Small metal shops weld short runs of brackets, frames and tanks, and cannot find enough welders. They need a welding cobot on a mobile cart: a six-axis arm with a MIG torch, beside a table for the work, on a trolley that brings its own power source, wire and gas. One person wheels it to the job, plugs it in and teaches the seam by hand.

People work next to the arm. It must not drop when power fails, and a trapped person must be freed without mains. Welding current must not pass through the arm or the gas cylinder. Spatter, grinding dust and splashes are normal.

It is a middle-priced product. The maker is a small machine builder, whose tooling budget covers two small hard moulds and whose fitters assemble with hand tools.

It must take:
- a 350 A power source, about 275 x 685 x 600 mm, 37 kg
- a 40 litre cylinder, Ø219, 1,255 mm to its neck, 55 kg
- S300 wire spools, 15 kg
- tools to ISO 9409-1-50-4-M6
- an arm base on four M8 screws on a 132 mm circle
- a five-pole 32 A mains coupler, IEC 60309

| Target | Value |
|---|---|
| Yearly volume | 200 |
| Payload at the tool flange | 5 kg |
| Joint speed | 180°/s |
| Reach, shoulder axis to last wrist axis | at least 800 mm |
| Repeatability | ±0.1 mm |
| Arm mass | at most 25 kg |
| Arm supply | 48 V, about 300 W on average |
| Arm protection | IP54 |
| Welding | 350 A at 60% duty |
| Table clear of the arm | at least 500 x 600 mm |
| Table height | 800 to 950 mm |
| Table load | 1,000 N |
| Cart with its load, without arm and torch hose | at most 800 x 1,400 mm |
| Loaded mass | at most 300 kg |
| Parked with brakes on | 5° ramp |

# The design

**What the brief asks of the joints**

1. **Reach and load cases.** I take links of 425 and 395 mm and a 102 mm wrist: 922 mm to the last axis. Stretched level, the flange can lie 963 mm from the shoulder, so 5 kg asks 5 x 9.81 x 0.963 = 47 N m. With estimated link masses, the arm adds (10.1 x 0.21 + 2.7 x 0.65 + 3.2 x 0.87 + 0.4 x 0.92) x 9.81 = 69 N m. The shoulder sees about 116 N m.

2. **Two joint sizes.** Six large joints would waste mass at the wrist, where it costs most torque. Six different ones would multiply parts at 200 a year. So base, shoulder and elbow share a Ø122 module, and the three wrist joints a Ø88 one. Offset joints let each module stand alone; a compact in-line wrist would need its own gears and shafts.

3. **Gearing.** A planetary reducer with 3 arcminutes of play would move the wrist 0.8 mm at 922 mm. Hollow strain wave units of 100:1 avoid that play and leave room for cables.

| | Large | Small |
|---|---|---|
| Torque, rated / peak | 67 / 150 N m | 10 / 28 N m |
| Motor | 1.4 N m, 3,000 rpm | 0.25 N m, 5,000 rpm |
| Motor speed / 100 | 180°/s | 300°/s |
| Brake x 100 | 220 N m | 30 N m |

   With the flange 143 mm from its axis, wrist 1 holds 5 x 9.81 x 0.143 = 7 N m of payload and about 2 N m of arm. The plain reducer of its size is rated for 7.8 N m, so the wrist joints have the high-torque build, with 10 N m in the same outline. Their drives keep the peak at 28 N m. Both brakes exceed their joint's peak torque. They are spring-applied friction discs, so they close when power fails. Encoders on motor and output read 19 bits, or 2π x 922 / 2^19 = 0.011 mm at the wrist.

**An arm light enough to lift**

4. **Housings.** Die casting would need more hard moulds than the budget holds, and milling these branched shells from solid wastes most of the block. I sand-cast them in A356 with 4 mm barrel walls, and machine the seats. The two moulds go to the large and small PC-ABS caps, 600 of each a year.

5. **Tubes and seams.** The upper arm is 6061 tube, Ø92 x 6. Links join by a spigot in a socket, with radial countersunk screws and a pin that sets the angle. A silicone band covers the screws. This needs no outside flange, and a fitter can part any joint with a hex key.

6. **Sealing.** Caps press a 3 mm foam gasket to 2 mm. Their ribs stand in a bored register, so a knock goes into the casting and not into the circuit board's standoffs.

**Table, gas and power source on one cart**

7. **Arm at the rear.** In the middle of an 880 mm table, a 200 mm deep arm plate leaves 340 mm on either side. With the arm near the rear edge, 600 x 678 mm stays clear in front of its plate.

8. **Frame.** Two welded frames of 35 x 35 x 3 mm tube carry deck and table. If one 804 mm side rail took the whole table load at its middle, it would see 1,000 x 804 / 4 / 3,570 = 56 MPa, against 235 MPa yield. Folded 3 mm posts are bolted on after welding, which leaves the corners open for it.

9. **Cylinder outside.** The bay is 617 mm high and the cylinder 1,255 mm, so it stands behind the cart on a 10 mm tray, in two cradles with steel bands. Its axis is 178 mm behind the rear wheels. A rib under the tray, 35 mm above the floor, catches the cart if it rears at a step.

10. **Castors.** Fixed, braked castors go under the heavy rear, swivelling ones in front. Each is rated for 200 kg. On 5°, even if the braked pair carried only half the weight, it would need a friction of 0.087 / 0.5 = 0.17.

**Keeping 350 A out of the arm**

11. **Return path.** The tabletop stays bare and oiled, and a bolted 50 mm² lead runs from a tab under it straight to the power source. At 60% duty the heating current is 350 x √0.6 = 271 A.

12. **Insulation.** The arm plate sits on a 3 mm laminate sheet with bushed screws, and the torch in a laminate sleeve. A rubber mat, edge guards and coated bands isolate the cylinder. A relay round the arm cable stops the arc at 10 A of stray current. Below that only the insulation guards the arm; it is still to be measured with grinding dust on it.

**Cables, hoses and stopping**

13. **Inside the arm.** Power and a twisted CAN pair run from joint to joint through cable tubes with 15 and 8 mm bores. Motors have one 48 V rail; brakes, gate drivers and logic have another. A stop first brakes with the motors, then drops both rails after 0.5 s. With 5 kg sinking at full reach and speed, about 9 kg m², that takes 116 + 9 x π / 0.5 = 173 N m against a peak of 150, so the shoulder's new joint must be rated for this too. A battery unit on the cart feeds only the second rail, so one selected joint can be released without mains.

14. **Torch hose.** A hose through the wrist would need far larger joints: it is Ø24, and the small tube's bore is 8 mm. It runs outside, 2.6 m long, and slides through three eyes so that one spare loop serves every axis.

**Making**
- Cast and milled: six joint housings, elbow bend.
- Turned: foot, tubes, flanges, shafts, bearing plates.
- Laser-cut, some folded: deck, top, divider, rear panel, posts.
- Sawn: rails, corner blocks, handle bar.
- Printed in PA12: button box and hose eyes, which need no moulds.
- Bought: reducers, motors, brakes, encoders, bearings, castors, welding gear.

**Assembly and service**
1. Weld frames, deck, divider, table and rear panel; coat them with the current path masked.
2. Bolt on posts, castors, handle, insulating sheet and arm plate.
3. Load controller, feeder, mains box and power source.
4. Build and test each joint on the bench, with its cable threaded.
5. Stack the arm from the foot, slipping each band on before its seam is joined, and plugging in each cable as the seam closes.
6. Fit the caps, push the bands over the seam screws, and add bracket and torch, then hose, spool and cylinder.

For service, three screws open a cap and give access to board, encoders and brake.

**Check against the brief**

| Target | Verdict |
|---|---|
| 200 a year | to be tested against the maker's capacity |
| 5 kg payload | missed for holding at full reach: shoulder about 116 N m against 67 rated. That is under its peak, so short moves are possible. Wrist 1 holds its load, about 9 N m against 10. Before release the shoulder must get a larger reducer, and a stronger motor too, as lifting at about 70% gear efficiency takes 116 / 100 / 0.7 = 1.7 N m against its 1.4. Both must be rated for this load and for the mass that they add themselves, and the arm must still weigh at most 25 kg. The present reducer's Ø115 flange already fills the Ø122 barrel, so a wider joint has to be worked out, with a brake above its new peak torque. The model still has the smaller reducer and the weaker motor |
| 180°/s | met by the wrist joints, 300°/s; not shown for the large ones: 3,000 rpm / 100 leaves no reserve for voltage lost in the cables, so their motors need a faster winding |
| Reach | met, 922 mm |
| ±0.1 mm | to be tested |
| Arm at most 25 kg | about 22 kg estimated, without the shoulder's larger reducer and motor; to be weighed with them |
| 48 V, 300 W | 48 V met; one large joint at rated torque and full speed gives 67 x π = 210 W; average to be tested |
| IP54 | to be tested |
| 350 A at 60% | to be tested; source and torch are rated for 350 A, the cable plugs for 400 A |
| Clear table | met, 600 x 678 mm |
| Table height | met, 850 mm |
| 1,000 N | met, 56 MPa in the rail |
| Cart size | met, about 700 x 1,230 mm with its leads |
| Loaded mass | estimated at 245 to 270 kg, without the shoulder's larger joint; to be weighed |
| 5° ramp | to be tested; needs a friction of 0.17 at the braked wheels |
| Middle price | not costed |
| People beside the arm | not shown; contact forces are to be measured to ISO/TS 15066 |
| Moved, taught and freed by hand | to be tested: the push on the loaded cart, on the arm with its drag button, and on a released joint |
| Units and fittings to take | met as drawn: 617 mm bay for the 600 mm source, cradles for Ø219, S300 hub, M6 on 50 mm, M8 on 132 mm, five-pole 32 A inlet |

The model has three weak spots. The shoulder holds 5 kg without end only to an estimated 550 mm from the base axis, because I saved arm mass on its joint. The torch hose can kink when several axes near their ends, and drawn tight over the elbow it may bend too sharply; the controller must therefore limit the axes together, not only one by one, at angles that are still to be found by trial with the hose on. The spare hose loop also hangs out beyond the table on the right, where it can catch; its eye must be moved or turned to bring it in before release.

design.py (build123d, millimetres) builds the pieces and their assembly, and ends with product, the parts list, where each made piece names the folder of its shop programs. Its other words: bodies: what moves as one, the first standing still; joins: how the copies of a body hold; joints: a tree, each at 0 in the pose drawn; stops: copies that meet at the end of a range; couples: gears, screws, belts and cables; rolls: how it runs on the floor; cables: drawn only; order: each copy with the way it comes from, and how far; show: about six seconds of the product at work; along: threaded on before the wire is fixed; carries: the load of its use; yearly: how many are made in a year; spec: the ratings, loads, sizes and flows of such a product; drives: what moves each axis; tools: tool points with their payload; harnesses: wires and cables with their ends, holds and runs, cut to length; tolerances: datums, sizes and fits that matter, by piece. Part 1 of 5:

FILE: design.py
"""Six-axis 5 kg welding cobot with a MIG torch, on a table cart that carries welder, controller, feeder, spool and gas."""

import math
from functools import cache
from types import SimpleNamespace

from build123d import *


# ---------------------------------------------------------------- axes
SHOULDER_HEIGHT, UPPER_ARM, FOREARM = 152, 425, 395
WRIST_OFFSET, WRIST_DROP, FLANGE_REACH = 130, 102, 100
FOREARM_OFFSET = 7  # the forearm's tube beside the base axis
POSE = {"base": 10.5, "shoulder": -20.5, "elbow": 94.5, "wrist 1": -138, "wrist 2": -110.5, "wrist 3": 8}
TRAVEL = {"base": 175, "shoulder": 175, "elbow": 160, "wrist 1": 175, "wrist 2": 175, "wrist 3": 175}
SPEED, RATIO, PAYLOAD = 180, 100, 5

# ---------------------------------------------------------------- fits and fasteners
LEAD = 0.5  # lead-in chamfer
EDGE = 0.3  # the same on thin walls
SLIP, PRESS, BEARING_FIT, GLUE_GAP = 0.05, 0.03, 0.01, 0.03  # on the diameter
BUSH_FIT, BUSH_SLIT = 0.4, 0.2  # a rubber bush is so much over its hole; the slit by which it goes round a threaded harness
PITCH = {2: 0.4, 2.5: 0.45, 3: 0.5, 4: 0.7, 5: 0.8, 6: 1, 8: 1.25, 10: 1.5}
RUN_OUT = {3: 2, 4: 2.5, 6: 3.5, 8: 4}  # a blind tapped hole goes on past its screw
CLEAR = {2.5: 2.9, 3: 3.4, 4: 4.5, 5: 5.5, 6: 6.6, 8: 9, 10: 11}
CAP_HEAD = {2.5: (4.5, 2), 3: (5.5, 2.5), 4: (7, 3), 5: (8.5, 4), 6: (10, 5), 8: (13, 6), 10: (16, 8)}  # ISO 4762: head, key
BUTTON_HEAD = {3: (5.7, 1.65, 2), 4: (7.6, 2.2, 2.5), 5: (9.5, 2.75, 3), 6: (10.5, 3.3, 4), 8: (14, 4.4, 5)}  # ISO 7380: head, height, key
SUNK_HEAD = {3: (6.72, 2), 4: (8.96, 2.5)}  # ISO 10642: head, key
PIN_D, PIN_L = 3, 8  # ISO 2338 pin that clocks each seam
SET_SCREW, SET_SCREW_L, SET_SCREW_KEY = 2, 5, 0.9  # ISO 4026, in the encoder rings


# ---------------------------------------------------------------- seams: a spigot in a socket, radial screws under a rubber band
class WideSeam:
    outer, seat, band = 118, 116, 11
    bore, depth, throat = 108, 12, 104
    screws, thread, screw_l = 12, 4, 10


class TubeSeam:
    outer, seat, band = 100, 98, 11
    bore, depth, throat = 90, 20, 86
    screws, thread, screw_l = 12, 4, 10


class RootSeam:
    """Carries the forearm on the elbow bend."""
    outer, seat, band = 86, 84, 14
    bore, depth, throat = 76, 20, 72
    screws, thread, screw_l = 12, 4, 10


class NarrowSeam:
    outer, seat, band = 84, 82, 8.5
    bore, depth, throat = 76, 9, 72
    screws, thread, screw_l = 8, 3, 8


SUNK = 0.2  # screw heads under the band's seat
BAND_STRETCH = 1  # a band's bore is so much under its seat
SEAM_GAP, END_PLAY, RING_PLAY = 3, 0.7, 0.3  # the slide ring's room between two links and its play along and across: it is a dust gap, ahead of the reducer's lip seal
NOTCH_W, NOTCH_PAST = 3.1, 2  # the pin's notch in a socket

# ---------------------------------------------------------------- joint modules: z runs from the side branch's axis toward the cap
WALL, CAST_R = 4, 3  # cast wall and its inside corners
CAP_SLANT, CAP_ROUND, CAP_SHIFT = 17, 5, 1.5
CAP_WALL, CAP_FLOOR, CAP_WELL, CAP_BOSS, CAP_DRAFT = 2.2, 2, 6.6, 10, 2
CAP_RIBS, CAP_RIB_T, CAP_RIB_DRAFT = 20, 1.2, 0.5
CAP_PILOT, CAP_LEAD, CAP_PLAY = 5, 1, 0.4  # the ribs go so deep into the housing's register; their lead-in, and their play on the diameter at the tips
GASKET_T, GASKET_GAP, GASKET_W = 3, 2, 3  # closed-cell foam, squeezed by a third
CAP_WASHER = (3, 6, 0.5)  # captive, seals the screw's hole
PILOT, SPIGOT, AIR, BOARD_T = 2.5, 1.5, 0.5, 1.6
POCKET_PLAY = 0.1  # between the tube's bearing and the wave generator's face
MOTOR_GAP, MOTOR_SLOTS, MOTOR_POLES, MAGNET_OVER, COIL_AIR = 0.6, 18, 20, 2, 1
INPUT_SCREWS, PLATE_SCREW_L, HEAD_SINK = 6, 12, 1
STUD_L, STUD_NECK, STANDOFF_FLATS = 6, 0.75, 5.5  # standoffs
POST_ANGLES, PLATE_ANGLES, BRAKE_ANGLES = (60, 180, 300), (0, 105, 240), (0, 120, 240)
READER_ANGLES, MOTOR_RING_TURN, OUTPUT_RING_TURN = (60, 180, 300), 180, 210  # the rings' set screws face the low side of the housing's rim
RING_LIP, CARRIER_RIM, CARRIER_SINK, READER_BLOCK = 0.5, 1, (6, 2), (4, 9, 2.5)
MOTOR_LEAD, BRAKE_LEAD, READER_LEAD = 145, 215, 270  # where the leads come up round the board
BOARD_NOTCH = 10
TIE_MOUNT, TIE_MOUNT_H, TIE_MOUNT_AT = 12.5, 4, 32  # inside the arm tubes, from their outer ends


def stacked(j):
    """Works out the levels of a module's stack from the lengths of its parts."""
    j.mouth = j.end - SEAM_GAP
    j.flange_end = j.mouth - j.seam.depth
    j.hub_end = j.flange_end - j.thread
    j.out_face = j.seat - j.out_h
    j.input_end = j.out_face - 1 + j.gear_l
    j.tube_bearing_z = j.input_end + POCKET_PLAY
    j.pocket, j.pocket_floor = j.tube_bearing[1] - j.pocket_fit, j.tube_bearing_z + j.tube_bearing[2]
    j.rotor_z = j.input_end + SPIGOT
    j.stack_z = j.rotor_z + MAGNET_OVER
    j.coil_top = j.stack_z + j.stack + j.coil
    j.bearing_z = j.coil_top + COIL_AIR
    j.sleeve_bore = j.stator - 2 * j.rim + 2 * COIL_AIR
    j.tube_d = j.tube_bearing[0] - GLUE_GAP
    j.sleeve_top = j.bearing_z + SPIGOT
    j.plate_top = j.sleeve_top + j.plate_h
    j.brake_hub_z = j.plate_top + SPIGOT + AIR
    j.brake_top = j.plate_top + j.brake_h
    j.motor_ring_z = j.brake_top + AIR
    j.reader_z = j.motor_ring_z + j.ring_h + AIR
    j.output_ring_z = j.reader_z + j.reader_h + AIR
    j.tube_z, j.tube_top = j.hub_end + 1, j.output_ring_z + j.ring_h - RING_LIP
    j.board_z = j.plate_top + j.posts[0]
    j.post_top = j.board_z + BOARD_T + j.posts[1]
    j.register, j.register_z = j.barrel - 2 * WALL + AIR, math.floor(j.split - j.barrel / 2 * math.tan(math.radians(CAP_SLANT))) - CAP_PILOT - CAP_LEAD
    j.gear_thread_l, j.plate_thread_l = j.screw_l - j.gear_flange_h + RUN_OUT[j.thread], PLATE_SCREW_L - j.plate_h + RUN_OUT[3]
    return j


@stacked
class Large:
    """Base, shoulder and elbow."""
    name, seam, rated, peak = "Large", WideSeam, 67, 150
    barrel, end, split, top, crown = 122, -62, 52, 80, 112
    seat, web, sleeve, cap_rib = -48, 14, 100, 5
    gear_flange, gear_flange_h, gear_circle, gear_body, gear_depth, gear_l = 115, 9, 102, 90, 27.5, 55.5  # strain wave unit 25
    out_d, out_h, out_circle, screws, thread, screw_l, out_screw_l = 76, 21, 57, 12, 4, 16, 12
    gear_bore, gear_shaft, in_d, in_circle, in_thread, in_screw_l, hub_h = 29, 35, 42, 35.5, 3, 20, 16
    stator, stack, coil, stator_bore, rotor_bore, rim, lead_r, lead_hole = 85, 13, 5.5, 63, 51, 2.2, 38, 9
    bearing, shoulder, shaft_bore, tube_bearing, pocket_fit, tube_bore = (25, 37, 7), 28, 19, (17, 30, 7), 0.02, 15  # 6805 and 6903
    plate_h, plate_circle, post_circle, posts = 8, 91, 88, (30, 25)
    brake, brake_h, brake_circle, brake_pilot, brake_bore, brake_flats, brake_screw_l = 66, 16, 58, 29, 24, 22.5, 25
    ring, ring_h, ring_bore, carrier, reader, reader_h, reader_screw_l = 38, 4, 22, 70, 67, 2, 6
    board, grommet, bundle = 100, 13, 4.5
    phase_wire, phase_amps, leads, bus_twist = "AWG18", 7.5, (85, 60, 55), 143


@stacked
class Small:
    """The three wrist joints."""
    name, seam, rated, peak = "Small", NarrowSeam, 10, 28  # the drive keeps the peak under the brake's 30
    barrel, end, split, top, crown = 88, -45, 43, 70, 79
    seat, web, sleeve, cap_rib = -33, 11, 66, 3
    gear_flange, gear_flange_h, gear_circle, gear_body, gear_depth, gear_l = 74, 7, 64, 54, 26, 52.5  # strain wave unit 14
    out_d, out_h, out_circle, screws, thread, screw_l, out_screw_l = 45, 19, 34, 8, 3, 12, 8
    gear_bore, gear_shaft, in_d, in_circle, in_thread, in_screw_l, hub_h = 14, 18, 27, 21, 2.5, 16, 12
    stator, stack, coil, stator_bore, rotor_bore, rim, lead_r, lead_hole = 50, 8, 4, 35, 26, 1.6, 22.5, 7
    bearing, shoulder, shaft_bore, tube_bearing, pocket_fit, tube_bore = (15, 24, 5), 16.2, 11, (10, 15, 4), BEARING_FIT, 8  # 6802 and 6700
    plate_h, plate_circle, post_circle, posts = 6.5, 57, 56, (22, 18)
    brake, brake_h, brake_circle, brake_pilot, brake_bore, brake_flats, brake_screw_l = 39, 10, 33, 19, 14, 13.2, 20
    ring, ring_h, ring_bore, carrier, reader, reader_h, reader_screw_l = 24, 3.5, 13, 43, 40, 1.5, 5
    board, grommet, bundle = 72, 9, 3
    phase_wire, phase_amps, leads, bus_twist = "AWG24", 1.8, (62, 52, 45), 116


# ---------------------------------------------------------------- links: the length of each side branch, and its blend into the barrel
SHOULDER_BRANCH, SHOULDER_BLEND = 75, 9
ARM_BRANCH, ARM_BLEND = 88, 10
LONG_BRANCH, LONG_BLEND = WRIST_OFFSET - FOREARM_OFFSET + Small.mouth, 12
SHORT_BRANCH, SHORT_BLEND = WRIST_DROP + Small.mouth, 4
UPPER_TUBE_D, UPPER_TUBE_WALL = 92, 6
FORE_TUBE_D, FORE_TUBE_WALL = 78, 6
ELBOW_RISE, ELBOW_BRANCH, ELBOW_COLLARS, ELBOW_SECTIONS = SHOULDER_BRANCH - FOREARM_OFFSET, 92, (14, 22), 6
UPPER_TUBE_L = UPPER_ARM - 2 * (ARM_BRANCH - TubeSeam.depth)
FORE_TUBE_L = FOREARM - ELBOW_BRANCH - SHORT_BRANCH + RootSeam.depth + NarrowSeam.depth
FOOT_D, FOOT_H, FOOT_RIM, FOOT_WAIST, FOOT_BLEND = 149, SHOULDER_HEIGHT + Large.mouth, 16, 62, 40
FOOT_CIRCLE, FOOT_SEAT, FOOT_POCKET, FOOT_POCKET_R = 132, 22, 16.4, 67.4
FOOT_BOLT_ANGLES, FOOT_PIN_ANGLES, FOOT_PIN, FOOT_PIN_L, FOOT_TURN = (45, 135, 225, 315), (90, 270), 8, 16, 45
INLET_Z, INLET_FACE, INLET_SPOT = 30, 64, 32  # the arm cable's socket in the foot
INLET_THREAD, INLET_TAIL, INLET_FLANGE, INLET_NOSE = 25, 15, (30, 4), 20  # M25 x 1.5
COUPLING, COUPLING_PITCH, PLUG_D, PLUG_L = (23, 12), 1, 28, 64  # M23 hybrid connector: three power contacts, a leading earth and four signals
FOOT_EARTH, FOOT_EARTH_POCKET, FOOT_EARTH_SCREW, FOOT_EARTH_WASHER = (116, 22), (20, 8), (4, 10), (4.3, 8, 0.5)  # the arm's earth screw in the sole: circle and angle
SOCKET_THREAD, SOCKET_PITCH, SOCKET_FLANGE, SOCKET_H = 16, 1.5, 20, 4  # the tool's socket, M16 x 1.5
TOOL_SOCKET_TAIL = 10
TOOL_H, TOOL_RIM_H, TOOL_NOSE, TOOL_FLOOR = FLANGE_REACH + Small.mouth, 7, 13, 15
TOOL_RIM, TOOL_CIRCLE, TOOL_RECESS, TOOL_RECESS_H, TOOL_PIN, TOOL_THREAD_L = 63, 50, 31.5, 6, 6, 8 + RUN_OUT[6]  # ISO 9409-1-50-4-M6
TOOL_PIN_H = TOOL_RECESS_H + EDGE  # the dowel is shut in between two blind holes of this depth
TOOL_PORT_Z, TOOL_PORT_FACE, TOOL_PORT_SPOT = 30, 40.5, 21
TOOL_BOARD, TOOL_POST_CIRCLE, TOOL_POST_H, TOOL_POST_ANGLES = 56, 47, 6, (0, 110, 250)
BUTTON_THREAD, BUTTON_PITCH, BUTTON_BEZEL, BUTTON_TAIL = 12, 0.75, 18, 11

# ---------------------------------------------------------------- torch: z runs up its handle from the clamp, x along the bracket
BRACKET_W, BRACKET_T, BRACKET_FOOT, BRACKET_ROOT, BRACKET_L, BRACKET_SLANT, BRACKET_R = 50, 22, 12, 40, 153, 45, 11
CLAMP_BORE, CLAMP_GAP, CLAMP_SCREWS, CLAMP_SEAT, CLAMP_H, CLAMP_ROUND = 32, 1, 41, 12, 22, 8
CLAMP_BACK, CLAMP_ROOT_R, CLAMP_THREAD_L, BRACKET_RECESS_H = 30, 3.2, 10, 3.5
TORCH_SHANK, INSULATOR_COLLAR, INSULATOR_COLLAR_H, INSULATOR_SLIT = 26, 44, 6, 3
TORCH_PIN, TORCH_PIN_L = 5, 16  # a ceramic dowel, bonded into the bracket, passes the insulator into the shank, and fixes the torch's roll and height
HANDLE_D, HANDLE_TOP, BOOT_D, BOOT_TOP, HOSE_D = 34, 108, 40, 242, 24
NUT_D, NUT_L = 36, 36
NECK_D, NECK_L, NECK_BEND, NECK_R, NECK_ROLL, NECK_END = 17, 334, 36, 70, -13, 45
NOZZLE_D, NOZZLE_END, STICK_OUT = 23, 125, 12

# ---------------------------------------------------------------- cart
CART_W, CART_L, TABLE_Z, TOP_T, DECK_T = 600, 880, 850, 6, 4
RAIL, RAIL_WALL, RAIL_R = 35, 3, 4
POST_W, POST_T, POST_LIP, POST_TAB, POST_BEND, POST_SCREW = 63, 3, 26, 55, 3, 24
CASTOR_X, CASTOR_Y, CASTOR_H = 235, 382, 143  # fixed and braked at the heavy rear, so that the cart stands at 10 degrees
CASTOR_PAD, CASTOR_PAD_T = 110, 10
CASTOR_PLATE, CASTOR_HOLES, CASTOR_T, CASTOR_HUB, CASTOR_AXLE, CASTOR_TRAIL = (100, 85), (80, 60), 2.5, 40, 10, 38
WHEEL_D, WHEEL_W, WHEEL_RIM, RACE_D, RACE_H = 125, 32, 96, 64, 8
PEDAL_L, PEDAL_TREAD = 95, (40, 48)
FRAME_W, FRAME_L = CART_W - 2 * POST_T, CART_L - 2 * POST_T
LOW_Z, HIGH_Z = CASTOR_H + CASTOR_PAD_T, TABLE_Z - TOP_T - RAIL  # the undersides of the two frames
DECK_Z = LOW_Z + RAIL + DECK_T
BAY_H, POST_H = HIGH_Z - DECK_Z, HIGH_Z + RAIL - LOW_Z
CROSS_Y = (245, -90)  # cross members under the top
DIVIDER_X, DIVIDER_T, DIVIDER_LIP, DIVIDER_HOLE, DIVIDER_HOLE_Y, DIVIDER_HOLE_Z = -10, 2, 18, 10, -411, (47, 85, 123, 198, 236)
PANEL_W, PANEL_T = CART_W - 2 * POST_W, 3  # rear panel
CABLE_HOLE, PANEL_CABLE_AT, DIVIDER_CABLE_AT = 50, ((-55, 580), (60, 480)), (340, 220)  # the arm cable's grommet holds it off the divider's lip
GRIP_D, GRIP_WALL, GRIP_OUT, GRIP_L = 25, 1.5, 63, 288
GRIP_X, GRIP_ROOT, GRIP_TIP, GRIP_H, GRIP_SCREW_AT, GRIP_SEAT = 166, (-22, 18), (-44, -10), 34, (-11, 7), 8
GRIP_PIN, GRIP_PIN_L, GRIP_PIN_WALL, GRIP_PIN_AT = 4, 30, 0.8, -33  # ISO 8752 pins through brackets and bar
ARM_X, ARM_Y, ARM_PLATE, ARM_PLATE_R, SHEET_T = 130, 338, (220, 200, 30), 6, 3
ARM_PLATE_SCREWS, BUSH_D, BUSH_COLLAR, BUSH_COLLAR_H, BUSH_SINK = (186, 96), 12, 19, 3, 13
WASHER = (8.4, 16, 1.6)  # ISO 7089, M8
ARM_Z = TABLE_Z + SHEET_T + ARM_PLATE[2]

# ---------------------------------------------------------------- welding gear
GAS_X, GAS_Y, GAS_D, GAS_BODY, GAS_H, GAS_NECK = -170, 560, 219, 1120, 1255, 76
TRAY_W, MAT_D, MAT_T = 240, 230, 3
SKID_X, SKID_Y, SKID_T, SKID_FLOOR, SKID_R = -90, (345, 645), 6, 35, 20  # the rib under the tray, and its height over the floor
CRADLE_W, CRADLE_L, CRADLE_T, CRADLE_Z, STRAP_W, STRAP_T = 124, 26, 5, (260, 755), 25, 0.6
GUARD_T, GUARD_DEPTH, GUARD_ARC, LATCH = 2, 8, 60, (70, 20, 12)  # the cradles' edge guards and the straps' latches
STRAP_RISE, STRAP_SLOTS, STRAP_SLOT = 30, 70, (5, 30)  # the straps pass slots in the rear panel
VALVE_Z, REGULATOR_L = 55, 130  # the valve's outlet above the neck
WELDER_X, WELDER_W, WELDER_FOOT, WELDER_FEET_Y = 137, 270, (42, 50), (-295, 198)
WELDER_BOLTS_X = 113  # two of its feet are screwed to the deck
WELDER_FRONT, WELDER_BROW, WELDER_BACK, WELDER_NOSE = -338, -286, 254, 46  # y of the side panel's corners; the front stands out by the nose
WELDER_KNEE, WELDER_EAVE, WELDER_H, WELDER_CHEEK = 329, 518, 568, 24
LOUVRE_Y, LOUVRE_Z, LOUVRE_PITCH, LOUVRES, LOUVRE_FRAME = (-305, -232), 88, 16.5, 16, (4, 1.5)
WELDER_RIBS_Z, LIFTING_EYE, LIFTING_EYE_AT = (117, 138, 159, 180), (45, 10), (68, 232, 575)
GRILLE_Z, GRILLE_PITCH, GRILLE_SLOTS, GRILLE_BOW = 160, 29, 5, 22
WELDER_SCREWS = ((239, 330), (217, 75), (202, 56), (-93, 74), (-287, 62), (-321, 347))
WELDER_DISPLAY, WELDER_DISPLAYS, WELDER_KNOB = (44, 24, 1.5), ((-66, 126), (-14, 126)), (-38, 58)
WELDER_KEYS = {98: (-70, -14, 26, 64), 76: (-70, -4, 84), 63: (84,), 50: (-70, -4, 26, 50, 84)}  # each row's height on the panel, and its places across
WELDER_LAMPS = {143: (-44, -12, 22, 52), 131: (22, 52), 119: (22, 52), 109: (-86, -75, -64, -53, -28, -17, -6), 84: (22, 46), 74: (22, 46), 64: (22, 46)}
TRIM_SCREWS_Y = (-223, -10, 241)
WELDER_SOCKETS_X, WELDER_SOCKET_Z = (-60, 0, 60), 105
WELD_SOCKET, WELD_PIN, WELD_PLUG, WELD_LOCK = (34, 20), (13, 18), (28, 50), 4  # EN 60974-12 coupling 35-50: diameter and length of each; lead of its twist lock
EURO_THREAD, EURO_PITCH, EURO_NUT, EURO_L = (33, 12), 2, 46, 110  # Euro torch connector
PORT = (18, 4)  # the units' small sockets and glands
MAINS_INLET, MAINS_KEY, MAINS_CIRCLE, MAINS_PINS = (63.4, 46), (6, 3.5), 30.3, (8, 6, 6, 6, 6)  # IEC 60309-2 inlet, 32 A, 3P + N + E, 6 h
CONTROLLER, CONTROLLER_Y, CONTROLLER_Z, CONTROLLER_SCREWS = (125, 320, 280), -212, 630, (260, 220)
FEEDER, FEEDER_X, FEEDER_Z, FEEDER_SCREWS, FEEDER_SCREWS_X, FEEDER_LIP, FEEDER_FEET = (180, 108, 280), 200, 716, (90, 120), -30, 125, 6
WIRE_LINE, ROLL_HOUSING = (10, 42), ((-48, 45), (0, 90), (0, 80))  # inlet guide, rolls and Euro socket lie on one upright line behind the feeder
SPOOL_D, SPOOL_W, SPOOL_BORE, SPOOL_PIN_HOLE, SPOOL_PIN_R = 300, 103, 52, 10.5, 44.5  # EN ISO 544 spool S300
SPOOL_X, SPOOL_Z, SPOOL_GAP = 185, 260, 20
HUB_D, HUB_L, HUB_FLANGE, HUB_PIN, HUB_THREAD = 50, 99, 110, (9, 15), (30, 16)  # takes any S300: bore from 50.5, width 100 to 103
SPINDLE_D, SPINDLE_L, SPINDLE_FOOT, SPINDLE_CIRCLE = 20, 90, (54, 13), 38
OUTLET, OUTLET_X, OUTLET_Z = (76, 45, 130), 170, 520  # mains box inside the rear panel
MAINS_INLET_Z = 494  # midway between feeder and spool, with a free way 110 across for the supply's coupler
MAINS_FLANGE, MAINS_SCREWS, MAINS_HOLE, MAINS_NECK = (75, 5), 60, 45, 80  # the coupler's open lid, 70 long, lies along the neck
MAINS_LUG, MAINS_LUG_AT = (12, 7, 12), 40  # the lid hooks behind it: width, height and length, and its catching face from the coupler's mouth
EARTH_X, EARTH_Z, EARTH_NUT, EARTH_WASHER, EARTH_RING_T = 50, 575, (6, 10, 5.2), (6.4, 11, 0.7), 1  # the frame's earth stud, M6
BOX, BOX_X, BOX_Z, BOX_WALL, BOX_R, BOX_BACK = (58, 148, 36), -274, 694, 2.5, 10, 5  # button box: width, height, depth
BOX_BUTTONS_Y = (18, -10, -38)
BOX_WAIST, BOX_BOSS = ((-19, 42), 18), (-57, 14, 12)  # on each side: the grip's span and depth; a boss's y, z and diameter
BOX_SCREWS, BOX_MOUNT_X, BOX_MOUNTS, INSERT = (42, 128), 10, 80, (4, 5, 5)
STOP_D, STOP_COLLAR, STOP_COLLAR_H, STOP_HEAD, STOP_HEAD_H, STOP_RISE, STOP_TRAVEL, GLAND_D = 16, 20, 5, 30, 14, 27, 4, 12
STOP_THREAD_L, STOP_NUT_H, STOP_DEEP, STOP_BLOCK, STOP_TAB = 9.5, 4, 28, (8.8, 17.8), (2.8, 0.5, 6)
WORK_CLAMP_X = 10
SADDLE_W, SADDLE_H, SADDLE_T = 30, 22, 3  # round the low front rail, under the work clamp's jaws
RETURN_TAB, RETURN_TAB_AT, RETURN_HOLE = (40, 75, 6), (100, 378), 58  # under the tabletop, for its own lead to the welder; the hole's depth below the top
LUG_PALM, LUG_TUBE, LUG_REACH, RETURN_WASHER, RETURN_NUT = (10.5, 18.5, 2.6), (12.4, 9.8, 18), 37, (10.5, 20, 2), (10, 16, 11.4)  # cable lug 50 mm2, M10
RELAY, RELAY_Y, RELAY_WINDOW, RELAY_SCREWS = (70, 26, 90), 395, 36, 70  # on the divider, behind the arm cable's hole in the rear panel
RELEASE, RELEASE_Y, RELEASE_Z, RELEASE_SCREWS = (100, 150, 110), 90, 705, 110  # brake release, on the divider, facing the cart's open left side
GAS_CLIP_X, GAS_CLIP_Z, VALVE_TURN = 30, 795, 60  # the gas hose falls behind the cylinder, and is clipped below the tabletop

# ---------------------------------------------------------------- the gas hose's P-clip
GAS_CLIP_D = 16  # diameter of the cable, pipe or hose that it holds
GAS_CLIP_W = 12  # width of the steel band
GAS_CLIP_T = 0.8  # thickness of the band
GAS_CLIP_LINER = 1.5  # thickness of the rubber under the band
GAS_CLIP_BEND = 1.5  # inner radius of the upper leg's bend
GAS_CLIP_HOLE = 5.3  # screw hole
GAS_CLIP_HX = 14.5  # from the bundle's axis to the screw
GAS_CLIP_END = 20.5  # from the bundle's axis to the legs' end
GAS_CLIP_RUN = 7.0  # straight rubber on the lower leg
GAS_CLIP_ARC = 294  # how far the rubber goes round the loop
GAS_CLIP_WIDE = 14.4  # width over the rubber
CLIP_RISE, CLIP_LEGS, CLIP_SCREW, CLIP_NUT = GAS_CLIP_D / 2 + GAS_CLIP_LINER + GAS_CLIP_T, 2 * GAS_CLIP_T + 0.2, GAS_CLIP_HX + 0.1, (5, 8, 6.2)


# ================================================================ features
def rod(d, z0, z1, mode=Mode.ADD):
    with Locations((0, 0, (z0 + z1) / 2)):
        Cylinder(d / 2, abs(z1 - z0), mode=mode)


def bore(d, z0, z1):
    rod(d, z0, z1, Mode.SUBTRACT)


def brick(xs, ys, zs, mode=Mode.ADD):
    with Locations(Pos(*(sum(span) / 2 for span in (xs, ys, zs)))):
        Box(*(abs(b - a) for a, b in (xs, ys, zs)), mode=mode)


def hexagon(flats, z0, z1, mode=Mode.ADD):
    with BuildSketch(Plane.XY.offset(z0), mode=Mode.PRIVATE) as outline:
        RegularPolygon(flats / 2, 6, major_radius=False)
    extrude(outline.sketch, z1 - z0, mode=mode)


def outline_on(plane, corners):
    """A polygon; a third number at a corner chamfers it, or rounds it if it is negative."""
    with BuildSketch(plane, mode=Mode.PRIVATE) as outline:
        with BuildLine():
            Polyline(*[c[:2] for c in corners], close=True)
        make_face()
        for x, y, size in (c for c in corners if len(c) == 3):
            corner = outline.vertices().sort_by_distance((x, y, 0))[0]
            chamfer(corner, size) if size > 0 else fillet(corner, -size)
    return outline.sketch


def turned(*corners, mode=Mode.ADD):
    """Revolves an outline of (diameter, z) corners about Z."""
    revolve(outline_on(Plane.XZ, [(d / 2, *rest) for d, *rest in corners]), Axis.Z, mode=mode)


def prism(plane, start, stop, *corners, mode=Mode.ADD):
    extrude(outline_on(plane.offset(start), corners), stop - start, dir=plane.z_dir, mode=mode)


def round_about(circle, angles, z=0):
    """Places on a bolt circle, at the given angles or so many evenly spaced."""
    if isinstance(angles, int):
        angles = [(k + 0.5) * 360 / angles for k in range(angles)]
    return [Rot(0, 0, a) * Pos(circle / 2, 0, z) for a in angles]


def corners_of(width, length, z=0):
    return [Pos(x * width / 2, y * length / 2, z) for x in (-1, 1) for y in (-1, 1)]


FLIP = Rot(180, 0, 0)
ALONG_X, TO_FRONT, TO_REAR = Rot(0, 90, 0), Rot(90, 0, 0), Rot(-90, 0, 0)  # each lays z that way


def branch_mouth(length):
    """A seam's frame: z out of the socket, x toward its pin."""
    return Plane((length, 0, 0), x_dir=(0, 0, 1), z_dir=(1, 0, 0)).location


def seam_screws(seam, mouth):
    return [mouth * p * ALONG_X for p in round_about(seam.seat - 2 * SUNK, seam.screws, -seam.band / 2)]


def seam_pin(seam, mouth):
    return mouth * Pos(seam.seat / 2 - AIR - PIN_L, 0, -seam.band / 2) * ALONG_X


def socket(seam, mouth):
    """The female half of a seam: bore, seat for the band, the pin's notch and countersunk holes."""
    with BuildSketch(Plane(mouth), mode=Mode.PRIVATE) as seat:
        Circle(seam.outer / 2 + WALL)
        Circle(seam.seat / 2, mode=Mode.SUBTRACT)
    extrude(seat.sketch, -seam.band, mode=Mode.SUBTRACT)
    with Locations(mouth):
        bore(seam.bore, 0, -seam.depth)
        Cone(seam.bore / 2, seam.bore / 2 + EDGE, EDGE, align=(Align.CENTER, Align.CENTER, Align.MAX), mode=Mode.SUBTRACT)
        brick((seam.bore / 2 - 1, seam.outer / 2), (-NOTCH_W / 2, NOTCH_W / 2), (0, -seam.band / 2 - NOTCH_PAST), Mode.SUBTRACT)
    with Locations(*seam_screws(seam, mouth)):
        head = SUNK_HEAD[seam.thread][0] / 2
        Cone(1, 2 * head - 1, 2 * head - 2, mode=Mode.SUBTRACT)
        bore(CLEAR[seam.thread], 0, (seam.bore - seam.seat) / 2 - 1)


def spigot_holes(seam, mouth):
    """The male half of a seam: tapped holes and the reamed hole of the pin."""
    with Locations(*seam_screws(seam, mouth)):
        bore(seam.thread, 0, -seam.screw_l - RUN_OUT[seam.thread])
    with Locations(seam_pin(seam, mouth)):
        bore(PIN_D - BEARING_FIT, -1, PIN_L)


# ================================================================ housings, caps and tubes
def split_plane(j, lift=0):
    """The slanted face between a housing and its cap, highest over the branch."""
    return Plane(Pos(0, 0, j.split) * Rot(0, -CAP_SLANT, 0) * Pos(0, 0, lift))


def housing_skin(j, seam, branch, blend, stock=0):
    """Barrel and side branch as one solid; stock lengthens its three ends for machining."""
    with BuildPart() as skin:
        Cylinder(j.barrel / 2, 2 * j.barrel, rotation=(0, 0, 180))
        with Locations(ALONG_X):
            rod(seam.outer, 0, 2 * branch)
        fillet([e for e in skin.edges() if e.geom_type not in (GeomType.CIRCLE, GeomType.LINE)], blend)
        split(bisect_by=Plane.XY.offset(j.end - stock))
        split(bisect_by=split_plane(j, stock), keep=Keep.BOTTOM)
        split(bisect_by=Plane.YZ.offset(branch + stock), keep=Keep.BOTTOM)
    return skin.part


def housing_room(j, seam, branch, stock=0):
    """The cored room round the motor's sleeve, under the cap and in the branch"""
    floor, inside = j.seat + j.web, j.barrel - 2 * WALL
    with BuildPart() as room:
        with Locations(ALONG_X):
            rod(seam.throat, 0, branch + stock)
        turned((0, floor), (inside, floor, -CAST_R), (inside, j.register_z), (inside - 2 * stock, j.register_z + CAST_R), (inside - 2 * stock, j.top), (0, j.top))
        turned((0, j.end), (j.barrel, j.end), (j.barrel, floor), (j.sleeve, floor, -CAST_R), (j.sleeve, j.sleeve_top + stock), (0, j.sleeve_top + stock), mode=Mode.SUBTRACT)
    return room.part


def housing_bores(j):
    """Diameter and floor of each step, from the output end: the reducer's flange and body, the stator, the bearing plate's spigot."""
    return [(j.gear_flange + 0.4, j.seat), (j.gear_body + SLIP, j.seat + j.gear_depth + 1), (j.stator + SLIP, j.stack_z + j.stack), (j.sleeve_bore, j.sleeve_top)]


def housing(j, seam, branch, blend):
    (recess, seat), (gear, gear_floor), (stator, stator_floor), (sleeve, top) = housing_bores(j)
    with BuildPart() as part:
        add(housing_skin(j, seam, branch, blend))
        add(housing_room(j, seam, branch), mode=Mode.SUBTRACT)
        turned((0, j.end), (recess, j.end), (recess, seat), (gear, seat, LEAD), (gear, gear_floor), (stator, gear_floor, LEAD),
               (stator, stator_floor), (sleeve, stator_floor), (sleeve, top), (0, top), mode=Mode.SUBTRACT)
        bore(j.register, j.register_z, j.top)  # for the cap's ribs
        with Locations(*round_about(j.gear_circle, j.screws, seat)):
            bore(j.thread, 0, j.gear_thread_l)
        with Locations(*round_about(j.plate_circle, PLATE_ANGLES, top)):
            bore(3, 0, -j.plate_thread_l)
        socket(seam, branch_mouth(branch))
    return part.part


SHOULDER_HOUSING = (Large, WideSeam, SHOULDER_BRANCH, SHOULDER_BLEND)
ARM_HOUSING = (Large, TubeSeam, ARM_BRANCH, ARM_BLEND)
LONG_WRIST_HOUSING = (Small, NarrowSeam, LONG_BRANCH, LONG_BLEND)
SHORT_WRIST_HOUSING = (Small, NarrowSeam, SHORT_BRANCH, SHORT_BLEND)


def make_shoulder_housing():
    return housing(*SHOULDER_HOUSING)


def make_arm_housing():
    return housing(*ARM_HOUSING)


def make_long_wrist_housing():
    return housing(*LONG_WRIST_HOUSING)


def make_short_wrist_housing():
    return housing(*SHORT_WRIST_HOUSING)


def cap_body(j, inset=0):
    """Lofted from the slanted seam to the round crown; inset gives the room inside."""
    radius = j.barrel / 2 - inset
    with BuildPart() as body:
        with BuildSketch(split_plane(j, GASKET_GAP)):
            Ellipse(radius / math.cos(math.radians(CAP_SLANT)), radius)
        with BuildSketch(Plane.XY.offset(j.top - inset)):
            with Locations((CAP_SHIFT, 0)):
                Circle(j.crown / 2 - inset)
        loft(ruled=True)
        fillet(body.faces().sort_by(Axis.Z)[-1].edges(), CAP_ROUND - inset)
    return body.part


def drafted(d, z0, z1, mode=Mode.ADD):
    """A boss or well, d across at z0, that widens upward."""
    with Locations((0, 0, (z0 + z1) / 2)):
        Cone(d / 2, d / 2 + (z1 - z0) * math.tan(math.radians(CAP_DRAFT)), z1 - z0, mode=mode)


def cap_ribs(j, width):
    """Without the 0.5 radius that the toolmaker stones onto their roots"""
    with BuildPart() as ribs:
        for place in round_about(j.register - CAP_PLAY, CAP_RIBS, j.split - CAP_PILOT):
            tip = place * Pos(-j.cap_rib, 0, place.position.X * math.tan(math.radians(CAP_SLANT)))
            with BuildSketch(Plane(tip)):
                Rectangle(width, CAP_RIB_T, align=(Align.MIN, Align.CENTER))
            extrude(amount=j.top - tip.position.Z, taper=-CAP_RIB_DRAFT)
    return ribs.part


def cap_room(j):
    with BuildPart() as room:
        add(cap_body(j, CAP_WALL))
        with Locations(*round_about(j.post_circle, POST_ANGLES)):
            drafted(CAP_BOSS, j.post_top, j.top, Mode.SUBTRACT)
        fillet(room.edges().filter_by_position(Axis.Z, j.post_top + 0.1, j.top).filter_by(lambda e: e.geom_type == GeomType.CIRCLE and e.is_closed and e.radius < CAP_BOSS), LEAD)
        add(cap_ribs(j, j.cap_rib + WALL), mode=Mode.SUBTRACT)
    return room.part


def cap_pilots(j):
    """The ribs' ends. They stand in the housing's register, which so takes a knock on the cap; the standoffs only hold it down."""
    with BuildPart() as pilots:
        add(cap_ribs(j, j.cap_rib))
        split(bisect_by=split_plane(j, GASKET_GAP), keep=Keep.BOTTOM)
        chamfer([tip.edges().sort_by_distance((0, 0, 0))[-1] for tip in pilots.faces().filter_by(Plane.XY)], CAP_LEAD)
    return pilots.part


def cap(j):
    with BuildPart() as part:
        add(cap_body(j))
        add(cap_room(j), mode=Mode.SUBTRACT)
        add(cap_pilots(j))
        with Locations(*round_about(j.post_circle, POST_ANGLES)):
            drafted(CAP_WELL, j.post_top + CAP_FLOOR, j.top, Mode.SUBTRACT)
            bore(CLEAR[3], j.post_top, j.top)
        fillet(part.edges().filter_by(GeomType.CIRCLE).filter_by(lambda e: abs(2 * e.radius - CAP_WELL) < 0.001), EDGE)
    return part.part


def gasket(j):
    with BuildPart() as part:
        with BuildSketch():
            for radius, mode in ((j.barrel / 2 - EDGE, Mode.ADD), (j.barrel / 2 - EDGE - GASKET_W, Mode.SUBTRACT)):
                Ellipse(radius / math.cos(math.radians(CAP_SLANT)), radius, mode=mode)
        extrude(amount=GASKET_T)
    return part.part


ELBOW_MOUTHS = Pos(0, 0, ELBOW_RISE), branch_mouth(ELBOW_BRANCH) * Rot(0, 0, 180)


def elbow_body(wide, narrow, thinner=0, stock=0):
    """A quarter bend that narrows from the elbow's seam to the forearm's; thinner widens the middle of the room inside."""
    hub = Vector(ELBOW_BRANCH - ELBOW_COLLARS[1], 0, ELBOW_RISE - ELBOW_COLLARS[0])
    with BuildPart() as body:
        for k in range(ELBOW_SECTIONS):
            angle = math.pi / 2 * k / (ELBOW_SECTIONS - 1)
            throat, back = (hub - Vector((hub.X + side * WideSeam.outer / 2) * math.cos(angle), 0, (hub.Z + side * RootSeam.outer / 2) * math.sin(angle)) for side in (-1, 1))
            wall = ((WideSeam.outer - wide) * math.cos(angle) ** 2 + (RootSeam.outer - narrow) * math.sin(angle) ** 2) / 2 - thinner * math.sin(2 * angle) ** 2
            with BuildSketch(Plane((throat + back) / 2, x_dir=throat - back, z_dir=(throat - back).cross(Vector(0, 1, 0)))):
                Circle((throat - back).length / 2 - wall)
        loft()
        for mouth, d, collar in zip(ELBOW_MOUTHS, (wide, narrow), ELBOW_COLLARS):
            with Locations(mouth):
                rod(d, -collar, stock)
    return body.part


ELBOW_THINNER = 2


def make_elbow_bend():
    with BuildPart() as part:
        add(elbow_body(WideSeam.outer, RootSeam.outer))
        add(elbow_body(WideSeam.throat, RootSeam.throat, ELBOW_THINNER), mode=Mode.SUBTRACT)
        socket(WideSeam, ELBOW_MOUTHS[0])
        socket(RootSeam, ELBOW_MOUTHS[1])
    return part.part


def arm_tube(root, tip, d, wall, length):
    low, high = root.depth + LEAD, length - tip.depth - LEAD
    with BuildPart() as part:
        turned((d - 2 * wall, 0), (root.bore - SLIP, 0, LEAD), (root.bore - SLIP, low), (d, low + 1), (d, high - 1), (tip.bore - SLIP, high), (tip.bore - SLIP, length, LEAD), (d - 2 * wall, length))
        spigot_holes(root, Pos(0, 0, root.depth))
        spigot_holes(tip, Pos(0, 0, length - tip.depth) * FLIP)
    return part.part


UPPER_ARM_TUBE = (TubeSeam, TubeSeam, UPPER_TUBE_D, UPPER_TUBE_WALL, UPPER_TUBE_L)
FOREARM_TUBE = (RootSeam, NarrowSeam, FORE_TUBE_D, FORE_TUBE_WALL, FORE_TUBE_L)


def make_upper_arm_tube():
    return arm_tube(*UPPER_ARM_TUBE)


def make_forearm_tube():
    return arm_tube(*FOREARM_TUBE)


FOOT_EARTH_SEAT = round_about(FOOT_EARTH[0], FOOT_EARTH[1:], FOOT_EARTH_POCKET[1])[0] * FLIP
FOOT_EARTH_THREAD_L = FOOT_EARTH_SCREW[1] + 1


def make_foot():
    with BuildPart() as part:
        turned((WideSeam.throat, 0), (FOOT_D, 0, LEAD), (FOOT_D, FOOT_RIM, -FOOT_BLEND), (WideSeam.outer, FOOT_WAIST, -FOOT_BLEND), (WideSeam.outer, FOOT_H), (WideSeam.throat, FOOT_H))
        socket(WideSeam, Pos(0, 0, FOOT_H))
        with Locations(*round_about(2 * FOOT_POCKET_R, FOOT_BOLT_ANGLES)):  # bolt pockets
            bore(FOOT_POCKET, FOOT_SEAT, FOOT_H)
            brick((0, FOOT_POCKET), (-FOOT_POCKET / 2, FOOT_POCKET / 2), (FOOT_SEAT, FOOT_H), Mode.SUBTRACT)
        with Locations(*round_about(FOOT_CIRCLE, FOOT_BOLT_ANGLES)):
            bore(CLEAR[8], 0, FOOT_SEAT)
        with Locations(*round_about(FOOT_CIRCLE, FOOT_PIN_ANGLES)):  # dowel holes
            bore(FOOT_PIN + 0.1, 0, FOOT_PIN_L / 2 + 1)
        with Locations(Pos(INLET_FACE, 0, INLET_Z) * ALONG_X):
            bore(INLET_SPOT, 0, FOOT_D / 2 - INLET_FACE)
            bore(INLET_THREAD, 0, -INLET_TAIL)
        with Locations(FOOT_EARTH_SEAT):  # open to the throat
            bore(FOOT_EARTH_POCKET[0], 0, FOOT_EARTH_POCKET[1])
            bore(FOOT_EARTH_SCREW[0], 0, -FOOT_EARTH_THREAD_L)
    return part.part


TOOL_PORTS = [Pos(0, side * TOOL_PORT_FACE, TOOL_PORT_Z) * turn for side, turn in ((-1, TO_FRONT), (1, TO_REAR))]  # socket, drag button


def make_tool_flange():
    with BuildPart() as part:
        turned((0, TOOL_RECESS_H), (TOOL_RECESS, TOOL_RECESS_H), (TOOL_RECESS, 0, LEAD), (TOOL_RIM, 0, LEAD), (TOOL_RIM, TOOL_RIM_H), (NarrowSeam.outer, TOOL_NOSE, -CAP_ROUND),
               (NarrowSeam.outer, TOOL_H), (NarrowSeam.throat, TOOL_H), (NarrowSeam.throat, TOOL_FLOOR), (0, TOOL_FLOOR))
        socket(NarrowSeam, Pos(0, 0, TOOL_H))
        with Locations(*round_about(TOOL_CIRCLE, 4)):
            bore(6, 0, TOOL_THREAD_L)
        with Locations((-TOOL_CIRCLE / 2, 0)):
            bore(TOOL_PIN, 0, TOOL_PIN_H)
        with Locations(*round_about(TOOL_POST_CIRCLE, TOOL_POST_ANGLES, TOOL_FLOOR)):  # for the tool board
            bore(3, 0, -STUD_L - RUN_OUT[3])
        for port, thread in zip(TOOL_PORTS, (SOCKET_THREAD, BUTTON_THREAD)):
            with Locations(port):
                bore(TOOL_PORT_SPOT, 0, WALL)
                bore(thread, 0, -TOOL_SOCKET_TAIL)
    return part.part


def band(seam):
    with BuildPart() as part:
        rod(seam.outer, -seam.band, 0)
        bore(seam.seat - BAND_STRETCH, -seam.band, 0)
    return part.part


def make_wide_seam_band():
    return band(WideSeam)


def make_tube_seam_band():
    return band(TubeSeam)


def make_root_seam_band():
    return band(RootSeam)


def make_narrow_seam_band():
    return band(NarrowSeam)


def slide_ring(j):
    inside, top = j.seam.bore + RING_PLAY, j.end - END_PLAY
    with BuildPart() as part:
        turned((inside, j.mouth), (j.seam.outer + 1, j.mouth), (j.seam.outer + 1, top, EDGE), (inside, top, EDGE))
    return part.part


# ================================================================ inside a joint
def output_flange(j):
    tube, spigot, top = j.tube_bearing[0], j.seam.bore - SLIP, j.end - END_PLAY
    seat = j.tube_d - PRESS
    with BuildPart() as part:
        turned((j.tube_bore, j.hub_end), (tube + 9, j.hub_end, LEAD), (tube + 9, j.flange_end), (spigot, j.flange_end, LEAD), (spigot, top, LEAD),
               (j.gear_body + 2, top), (j.gear_body + 2, j.out_face + PILOT), (j.out_d + SLIP, j.out_face + PILOT, LEAD), (j.out_d + SLIP, j.out_face),
               (j.gear_shaft + 3, j.out_face), (j.gear_shaft + 3, j.out_face - SPIGOT), (seat, j.out_face - SPIGOT, LEAD), (seat, j.tube_z), (j.tube_bore, j.tube_z))
        with Locations(*round_about(j.out_circle, j.screws)):
            bore(CLEAR[j.thread], j.flange_end, j.out_face)
            bore(CAP_HEAD[j.thread][0] + 1, j.flange_end, j.flange_end + HEAD_SINK)
        spigot_holes(j.seam, Pos(0, 0, j.mouth))
    return part.part

def rotor_shaft(j):
    """The tube's bearing is pressed into its pocket with retaining compound. It is wider than the wave generator's bore, whose face shuts it in."""
    relief = j.tube_bearing[1] - 1.5
    low, hub_top, top = j.input_end - PILOT, j.input_end + j.hub_h, j.motor_ring_z + j.ring_h
    collar, hub, journal, brake, ring = j.rotor_bore + 5, j.rotor_bore - GLUE_GAP, j.bearing[0] + BEARING_FIT, j.brake_bore - GLUE_GAP, j.ring_bore - GLUE_GAP
    with BuildPart() as part:
        turned((j.in_d + SLIP, low, EDGE), (collar, low, EDGE), (collar, j.rotor_z), (hub, j.rotor_z), (hub, hub_top, EDGE), (j.shoulder, hub_top), (j.shoulder, j.bearing_z),
               (journal, j.bearing_z), (journal, j.plate_top, EDGE), (brake, j.plate_top), (brake, j.motor_ring_z), (ring, j.motor_ring_z), (ring, top, EDGE),
               (j.shaft_bore, top), (j.shaft_bore, j.pocket_floor + AIR), (relief, j.pocket_floor + AIR), (relief, j.pocket_floor),
               (j.pocket, j.pocket_floor), (j.pocket, j.input_end, EDGE), (j.in_d + SLIP, j.input_end))
        with Locations(*round_about(j.in_circle, INPUT_SCREWS)):
            bore(CLEAR[j.in_thread], j.input_end, hub_top)
        with Locations(*round_about(j.brake_flats - GLUE_GAP, (0, 180))):  # two flats drive the brake's hub
            brick((0, brake / 2), (-brake / 2, brake / 2), (j.brake_hub_z, top), Mode.SUBTRACT)
    return part.part


def bearing_plate(j):
    """The reducer locates the shaft, so the bearing has play in this pocket, and is bonded where it comes to lie.
    A boss centres the brake. Screws in the standoffs' holes jack plate and bearing off."""
    pocket, floor = j.bearing[1] + SLIP, j.bearing_z + j.bearing[2] + AIR
    boss, boss_top, inside = j.brake_pilot - SLIP, j.plate_top + SPIGOT, j.bearing[0] + 1.5
    with BuildPart() as part:
        turned((pocket, j.bearing_z, LEAD), (j.sleeve_bore - SLIP, j.bearing_z, EDGE), (j.sleeve_bore - SLIP, j.sleeve_top), (j.sleeve - 1, j.sleeve_top),
               (j.sleeve - 1, j.plate_top, LEAD), (boss, j.plate_top), (boss, boss_top, EDGE), (inside, boss_top), (inside, floor), (pocket, floor))
        with Locations(*round_about(j.plate_circle, PLATE_ANGLES)):
            bore(CLEAR[3], j.bearing_z, j.plate_top)
        with Locations(*round_about(j.post_circle, POST_ANGLES), *round_about(j.brake_circle, BRAKE_ANGLES)):
            bore(3, j.bearing_z, j.plate_top)
        with Locations(*round_about(2 * j.lead_r, [MOTOR_LEAD])):
            bore(j.lead_hole, j.bearing_z, j.plate_top)
    return part.part


def cable_tube(j):
    with BuildPart() as part:
        turned((j.tube_bore, j.tube_z), (j.tube_d, j.tube_z, EDGE), (j.tube_d, j.tube_top, EDGE), (j.tube_bore, j.tube_top))
    return part.part


def reducer_housing(j):
    """Circular spline and the outer ring of the crossed roller bearing."""
    front, back = j.out_face + PILOT + AIR, j.seat + j.gear_depth
    with BuildPart() as part:
        turned((j.out_d + 0.9, front), (j.gear_body, front, LEAD), (j.gear_body, j.seat - j.gear_flange_h), (j.gear_flange, j.seat - j.gear_flange_h), (j.gear_flange, j.seat, LEAD),
               (j.gear_body, j.seat), (j.gear_body, back, LEAD), (j.gear_shaft + 0.9, back), (j.gear_shaft + 0.9, j.seat - 2), (j.out_d + 0.9, j.seat - 2))
        with Locations(*round_about(j.gear_circle, j.screws)):
            bore(CLEAR[j.thread], j.seat - j.gear_flange_h, j.seat)
    return part.part


def output_thread_l(j):
    return 1.5 * j.thread


def reducer_output(j):
    with BuildPart() as part:
        turned((j.gear_shaft + 0.9, j.out_face), (j.out_d, j.out_face, LEAD), (j.out_d, j.seat - 2 - EDGE, LEAD), (j.gear_shaft + 0.9, j.seat - 2 - EDGE))
        with Locations(*round_about(j.out_circle, j.screws, j.out_face)):
            bore(j.thread, 0, output_thread_l(j))
    return part.part


def input_thread_l(j):
    return j.in_screw_l - j.hub_h + 1


def wave_generator(j):
    neck = j.seat + j.gear_depth + 0.4
    with BuildPart() as part:
        turned((j.gear_bore, j.out_face - 1), (j.gear_shaft, j.out_face - 1, LEAD), (j.gear_shaft, neck), (j.in_d, neck), (j.in_d, j.input_end, LEAD), (j.gear_bore, j.input_end))
        with Locations(*round_about(j.in_circle, INPUT_SCREWS, j.input_end)):
            bore(j.in_thread, 0, -input_thread_l(j))
    return part.part


def stator(j):
    with BuildPart() as part:
        turned((j.stator_bore, j.stack_z), (j.stator, j.stack_z), (j.stator, j.stack_z + j.stack), (j.stator_bore, j.stack_z + j.stack))
        with Locations(*round_about(j.stator_bore, MOTOR_SLOTS, j.stack_z + j.stack / 2)):
            Box(2.4, 1.2, j.stack, mode=Mode.SUBTRACT)
    return part.part


def windings(j):
    outer, inner = j.stator - 2 * j.rim, j.stator_bore + 2.6
    with BuildPart() as part:
        for root, tip in ((j.stack_z, j.stack_z - j.coil), (j.stack_z + j.stack, j.coil_top)):
            turned((inner, root), (outer, root), (outer, tip, LEAD), (inner, tip, LEAD))
            with Locations(*round_about((outer + inner) / 2, MOTOR_SLOTS, tip)):
                Box(outer - inner, 1, 1.5 * j.coil, mode=Mode.SUBTRACT)
    return part.part


def rotor(j):
    outer, top = j.stator_bore - 2 * MOTOR_GAP, j.stack_z + j.stack + MAGNET_OVER
    with BuildPart() as part:
        turned((j.rotor_bore, j.rotor_z, LEAD), (outer, j.rotor_z), (outer, top), (j.rotor_bore, top))
        with Locations(*round_about(outer, MOTOR_POLES, (j.rotor_z + top) / 2)):
            Box(4, 0.5, top - j.rotor_z, mode=Mode.SUBTRACT)
    return part.part


def bearing_ring(bearing, outer):
    inside, outside, width = bearing
    race = inside + 0.32 * (outside - inside)
    seat, free = (outside, race + 0.1) if outer else (inside, race)
    with BuildPart() as part:
        turned((free, 0), (seat, 0, EDGE), (seat, width, EDGE), (free, width), (free, 0.65 * width), (free - (race - inside) / 2, width / 2), (free, 0.35 * width))
    return part.part


def brake_body(j):
    """Friction plate, armature, springs and coil of the holding brake."""
    inside, room = j.brake_pilot, j.brake_circle - 5
    with BuildPart() as part:
        turned((inside, j.plate_top, EDGE), (j.brake, j.plate_top), (j.brake, j.brake_top, EDGE), (inside, j.brake_top),
               (inside, j.plate_top + 4.2), (room, j.plate_top + 4.2), (room, j.plate_top + 1.8), (inside, j.plate_top + 1.8))
        with Locations(*round_about(j.brake_circle, BRAKE_ANGLES)):
            bore(CLEAR[3], j.plate_top, j.brake_top)
    return part.part


def brake_disc(j):
    """Its hub slides onto the shaft's flats, and the motor's encoder ring shuts it in."""
    hub, disc, top = j.brake_pilot - 1, j.brake_circle - 6, j.motor_ring_z - EDGE
    with BuildPart() as part:
        turned((0, j.brake_hub_z), (disc, j.brake_hub_z), (disc, j.brake_hub_z + 2), (hub, j.brake_hub_z + 2), (hub, top), (0, top))
        with BuildSketch(Plane.XY.offset(j.brake_hub_z)):
            Circle(j.brake_bore / 2)
            Rectangle(j.brake_flats, hub, mode=Mode.INTERSECT)
        extrude(amount=j.brake_h, mode=Mode.SUBTRACT)
    return part.part


def motor_ring_screw(j):
    """The point of its set screw, on the shaft; z runs outward."""
    return Rot(0, 0, MOTOR_RING_TURN) * Pos((j.ring_bore - GLUE_GAP) / 2, 0, j.motor_ring_z + j.ring_h / 2) * ALONG_X


def output_ring_screw(j):
    return Rot(0, 0, OUTPUT_RING_TURN) * Pos(j.tube_d / 2, 0, (j.output_ring_z + j.tube_top) / 2) * ALONG_X


def motor_ring(j):
    """It seats on the shaft's shoulder."""
    top = j.motor_ring_z + j.ring_h
    with BuildPart() as part:
        turned((j.ring_bore, j.motor_ring_z, EDGE), (j.ring, j.motor_ring_z), (j.ring, top), (j.ring_bore, top))
        with Locations(motor_ring_screw(j)):
            bore(SET_SCREW, -1, j.ring / 2)
    return part.part


def output_ring(j):
    """Its lip seats on the cable tube's end, which sets the reading gap."""
    inside, top = j.tube_bearing[0], j.output_ring_z + j.ring_h
    with BuildPart() as part:
        turned((inside, j.output_ring_z, EDGE), (j.ring, j.output_ring_z), (j.ring, top), (j.tube_bore, top, -EDGE), (j.tube_bore, j.tube_top), (inside, j.tube_top))
        with Locations(output_ring_screw(j)):
            bore(SET_SCREW, -1, j.ring / 2)
    return part.part


def encoder_carrier(j):
    """Its skirt centres it on the brake, and its rim centres the reader."""
    skirt, top, inside = j.brake_top - SPIGOT, j.reader_z + CARRIER_RIM, j.ring + 2 * AIR
    with BuildPart() as part:
        turned((inside, j.brake_top), (j.brake + SLIP, j.brake_top), (j.brake + SLIP, skirt, EDGE), (j.carrier, skirt, EDGE), (j.carrier, top, EDGE),
               (j.reader + SLIP, top, EDGE), (j.reader + SLIP, j.reader_z), (inside, j.reader_z))
        with Locations(*round_about(j.brake_circle, BRAKE_ANGLES)):
            bore(CLEAR[3], j.brake_top, j.reader_z)
            bore(CARRIER_SINK[0], j.reader_z - CARRIER_SINK[1], j.reader_z)
        with Locations(*round_about(j.brake_circle, READER_ANGLES)):
            bore(3, j.brake_top, j.reader_z)
    return part.part


def reader_outlet(j):
    return Rot(0, 0, READER_LEAD) * Pos(j.reader / 2 - 1, 0, j.reader_z + j.reader_h + READER_BLOCK[2] / 2)


def encoder_reader(j):
    """Reads the motor's ring below it and the output's ring above it."""
    top = j.reader_z + j.reader_h
    with BuildPart() as part:
        turned((j.ring_bore, j.reader_z), (j.reader, j.reader_z, EDGE), (j.reader, top), (j.ring_bore, top))
        with Locations(reader_outlet(j)):
            Box(*READER_BLOCK, align=(Align.MAX, Align.CENTER, Align.CENTER))
        with Locations(*round_about(j.brake_circle, READER_ANGLES)):
            bore(CLEAR[3], j.reader_z, top)
    return part.part


def board_notches(j):
    """Where the wires pass the board's edge: the bus from the branch, then motor, brake and encoder."""
    return round_about(j.board + 2, (0, MOTOR_LEAD, BRAKE_LEAD, READER_LEAD))


def drive_board(j):
    with BuildPart() as part:
        rod(j.board, 0, BOARD_T)
        bore(j.grommet, 0, BOARD_T)
        with Locations(*board_notches(j)):
            bore(BOARD_NOTCH, 0, BOARD_T)
        with Locations(*round_about(j.post_circle, POST_ANGLES)):
            bore(3.2, 0, BOARD_T)
    return part.part


def make_tool_board():
    with BuildPart() as part:
        rod(TOOL_BOARD, 0, BOARD_T)
        with Locations(*round_about(TOOL_POST_CIRCLE, TOOL_POST_ANGLES)):
            bore(3.2, 0, BOARD_T)
    return part.part


def grommet(hole, inside, panel, lip=1.5):
    with BuildPart() as part:
        turned((inside, -lip), (hole + 2 * lip, -lip, lip / 3), (hole + 2 * lip, 0), (hole, 0), (hole, panel), (hole + 2 * lip, panel), (hole + 2 * lip, panel + lip, lip / 3), (inside, panel + lip))
    return part.part


def board_grommet(j):
    with BuildPart() as part:
        add(grommet(j.grommet, j.bundle, BOARD_T))
        brick((-BUSH_SLIT / 2, BUSH_SLIT / 2), (0, j.grommet), (-j.grommet, j.grommet), Mode.SUBTRACT)
    return part.part


def cable_bush(j):
    outer, collar, low, high = j.tube_bore + BUSH_FIT, j.tube_bore + 4, j.hub_end - 1, j.hub_end + 5
    with BuildPart() as part:
        turned((j.bundle, low, LEAD), (collar, low), (collar, j.hub_end), (outer, j.hub_end), (outer, high, LEAD), (j.bundle, high, LEAD))
        brick((-BUSH_SLIT / 2, BUSH_SLIT / 2), (0, collar), (low, high), Mode.SUBTRACT)
    return part.part


def lead_bush(j):
    with BuildPart() as part:
        turned((j.lead_hole - 1.4, j.sleeve_top), (j.lead_hole + BUSH_FIT, j.sleeve_top, EDGE), (j.lead_hole + BUSH_FIT, j.plate_top), (j.lead_hole - 1.4, j.plate_top))
    return part.part


def tie_mount(tube_bore):
    """Its foam pad follows the tube."""
    with BuildPart() as part:
        brick((-TIE_MOUNT / 2, TIE_MOUNT / 2), (-TIE_MOUNT / 2, TIE_MOUNT / 2), (0, 1.5))
        with Locations(Pos(0, 0, tube_bore / 2) * TO_FRONT):
            rod(tube_bore, -TIE_MOUNT, TIE_MOUNT, Mode.INTERSECT)
        brick((-2, 2), (-3.5, 3.5), (1.5, TIE_MOUNT_H))
        brick((-2, 2), (-1.8, 1.8), (1.5, TIE_MOUNT_H - 1), Mode.SUBTRACT)
    return part.part


def make_large_cap():
    return cap(Large)


def make_small_cap():
    return cap(Small)


def make_large_gasket():
    return gasket(Large)


def make_small_gasket():
    return gasket(Small)


def make_large_slide_ring():
    return slide_ring(Large)


def make_small_slide_ring():
    return slide_ring(Small)


def make_large_output_flange():
    return output_flange(Large)


def make_small_output_flange():
    return output_flange(Small)


def make_large_rotor_shaft():
    return rotor_shaft(Large)


def make_small_rotor_shaft():
    return rotor_shaft(Small)


def make_large_bearing_plate():
    return bearing_plate(Large)


def make_small_bearing_plate():
    return bearing_plate(Small)


def make_large_encoder_carrier():
    return encoder_carrier(Large)


def make_small_encoder_carrier():
    return encoder_carrier(Small)


def make_large_cable_tube():
    return cable_tube(Large)


def make_small_cable_tube():
    return cable_tube(Small)


def make_large_drive_board():
    return drive_board(Large)


def make_small_drive_board():
    return drive_board(Small)


# ================================================================ torch and its holder
CLAMP_ON_FLANGE = Pos(BRACKET_ROOT, 0, -BRACKET_FOOT / 2) * Rot(0, BRACKET_SLANT, 0) * Pos(BRACKET_L, 0, 0)
BRACKET_SEAT = CLAMP_ON_FLANGE.inverse()  # the tool flange, seen from the clamp
NECK_KNEE = Rot(0, 0, NECK_ROLL) * Pos(0, 0, -NECK_L) * Rot(0, NECK_BEND, 0)
CLAMP_SCREW_AT = [Pos(CLAMP_SEAT, side * CLAMP_SCREWS / 2, 0) * ALONG_X for side in (-1, 1)]
NUT_TOP = -BRACKET_T / 2 - INSULATOR_COLLAR_H
TORCH_PIN_AT = Pos(-CLAMP_BORE / 2, 0, 0) * ALONG_X  # its middle, at the bottom of the bracket's half bore
TORCH_PIN_HOLE = TORCH_PIN_L / 2 + 1
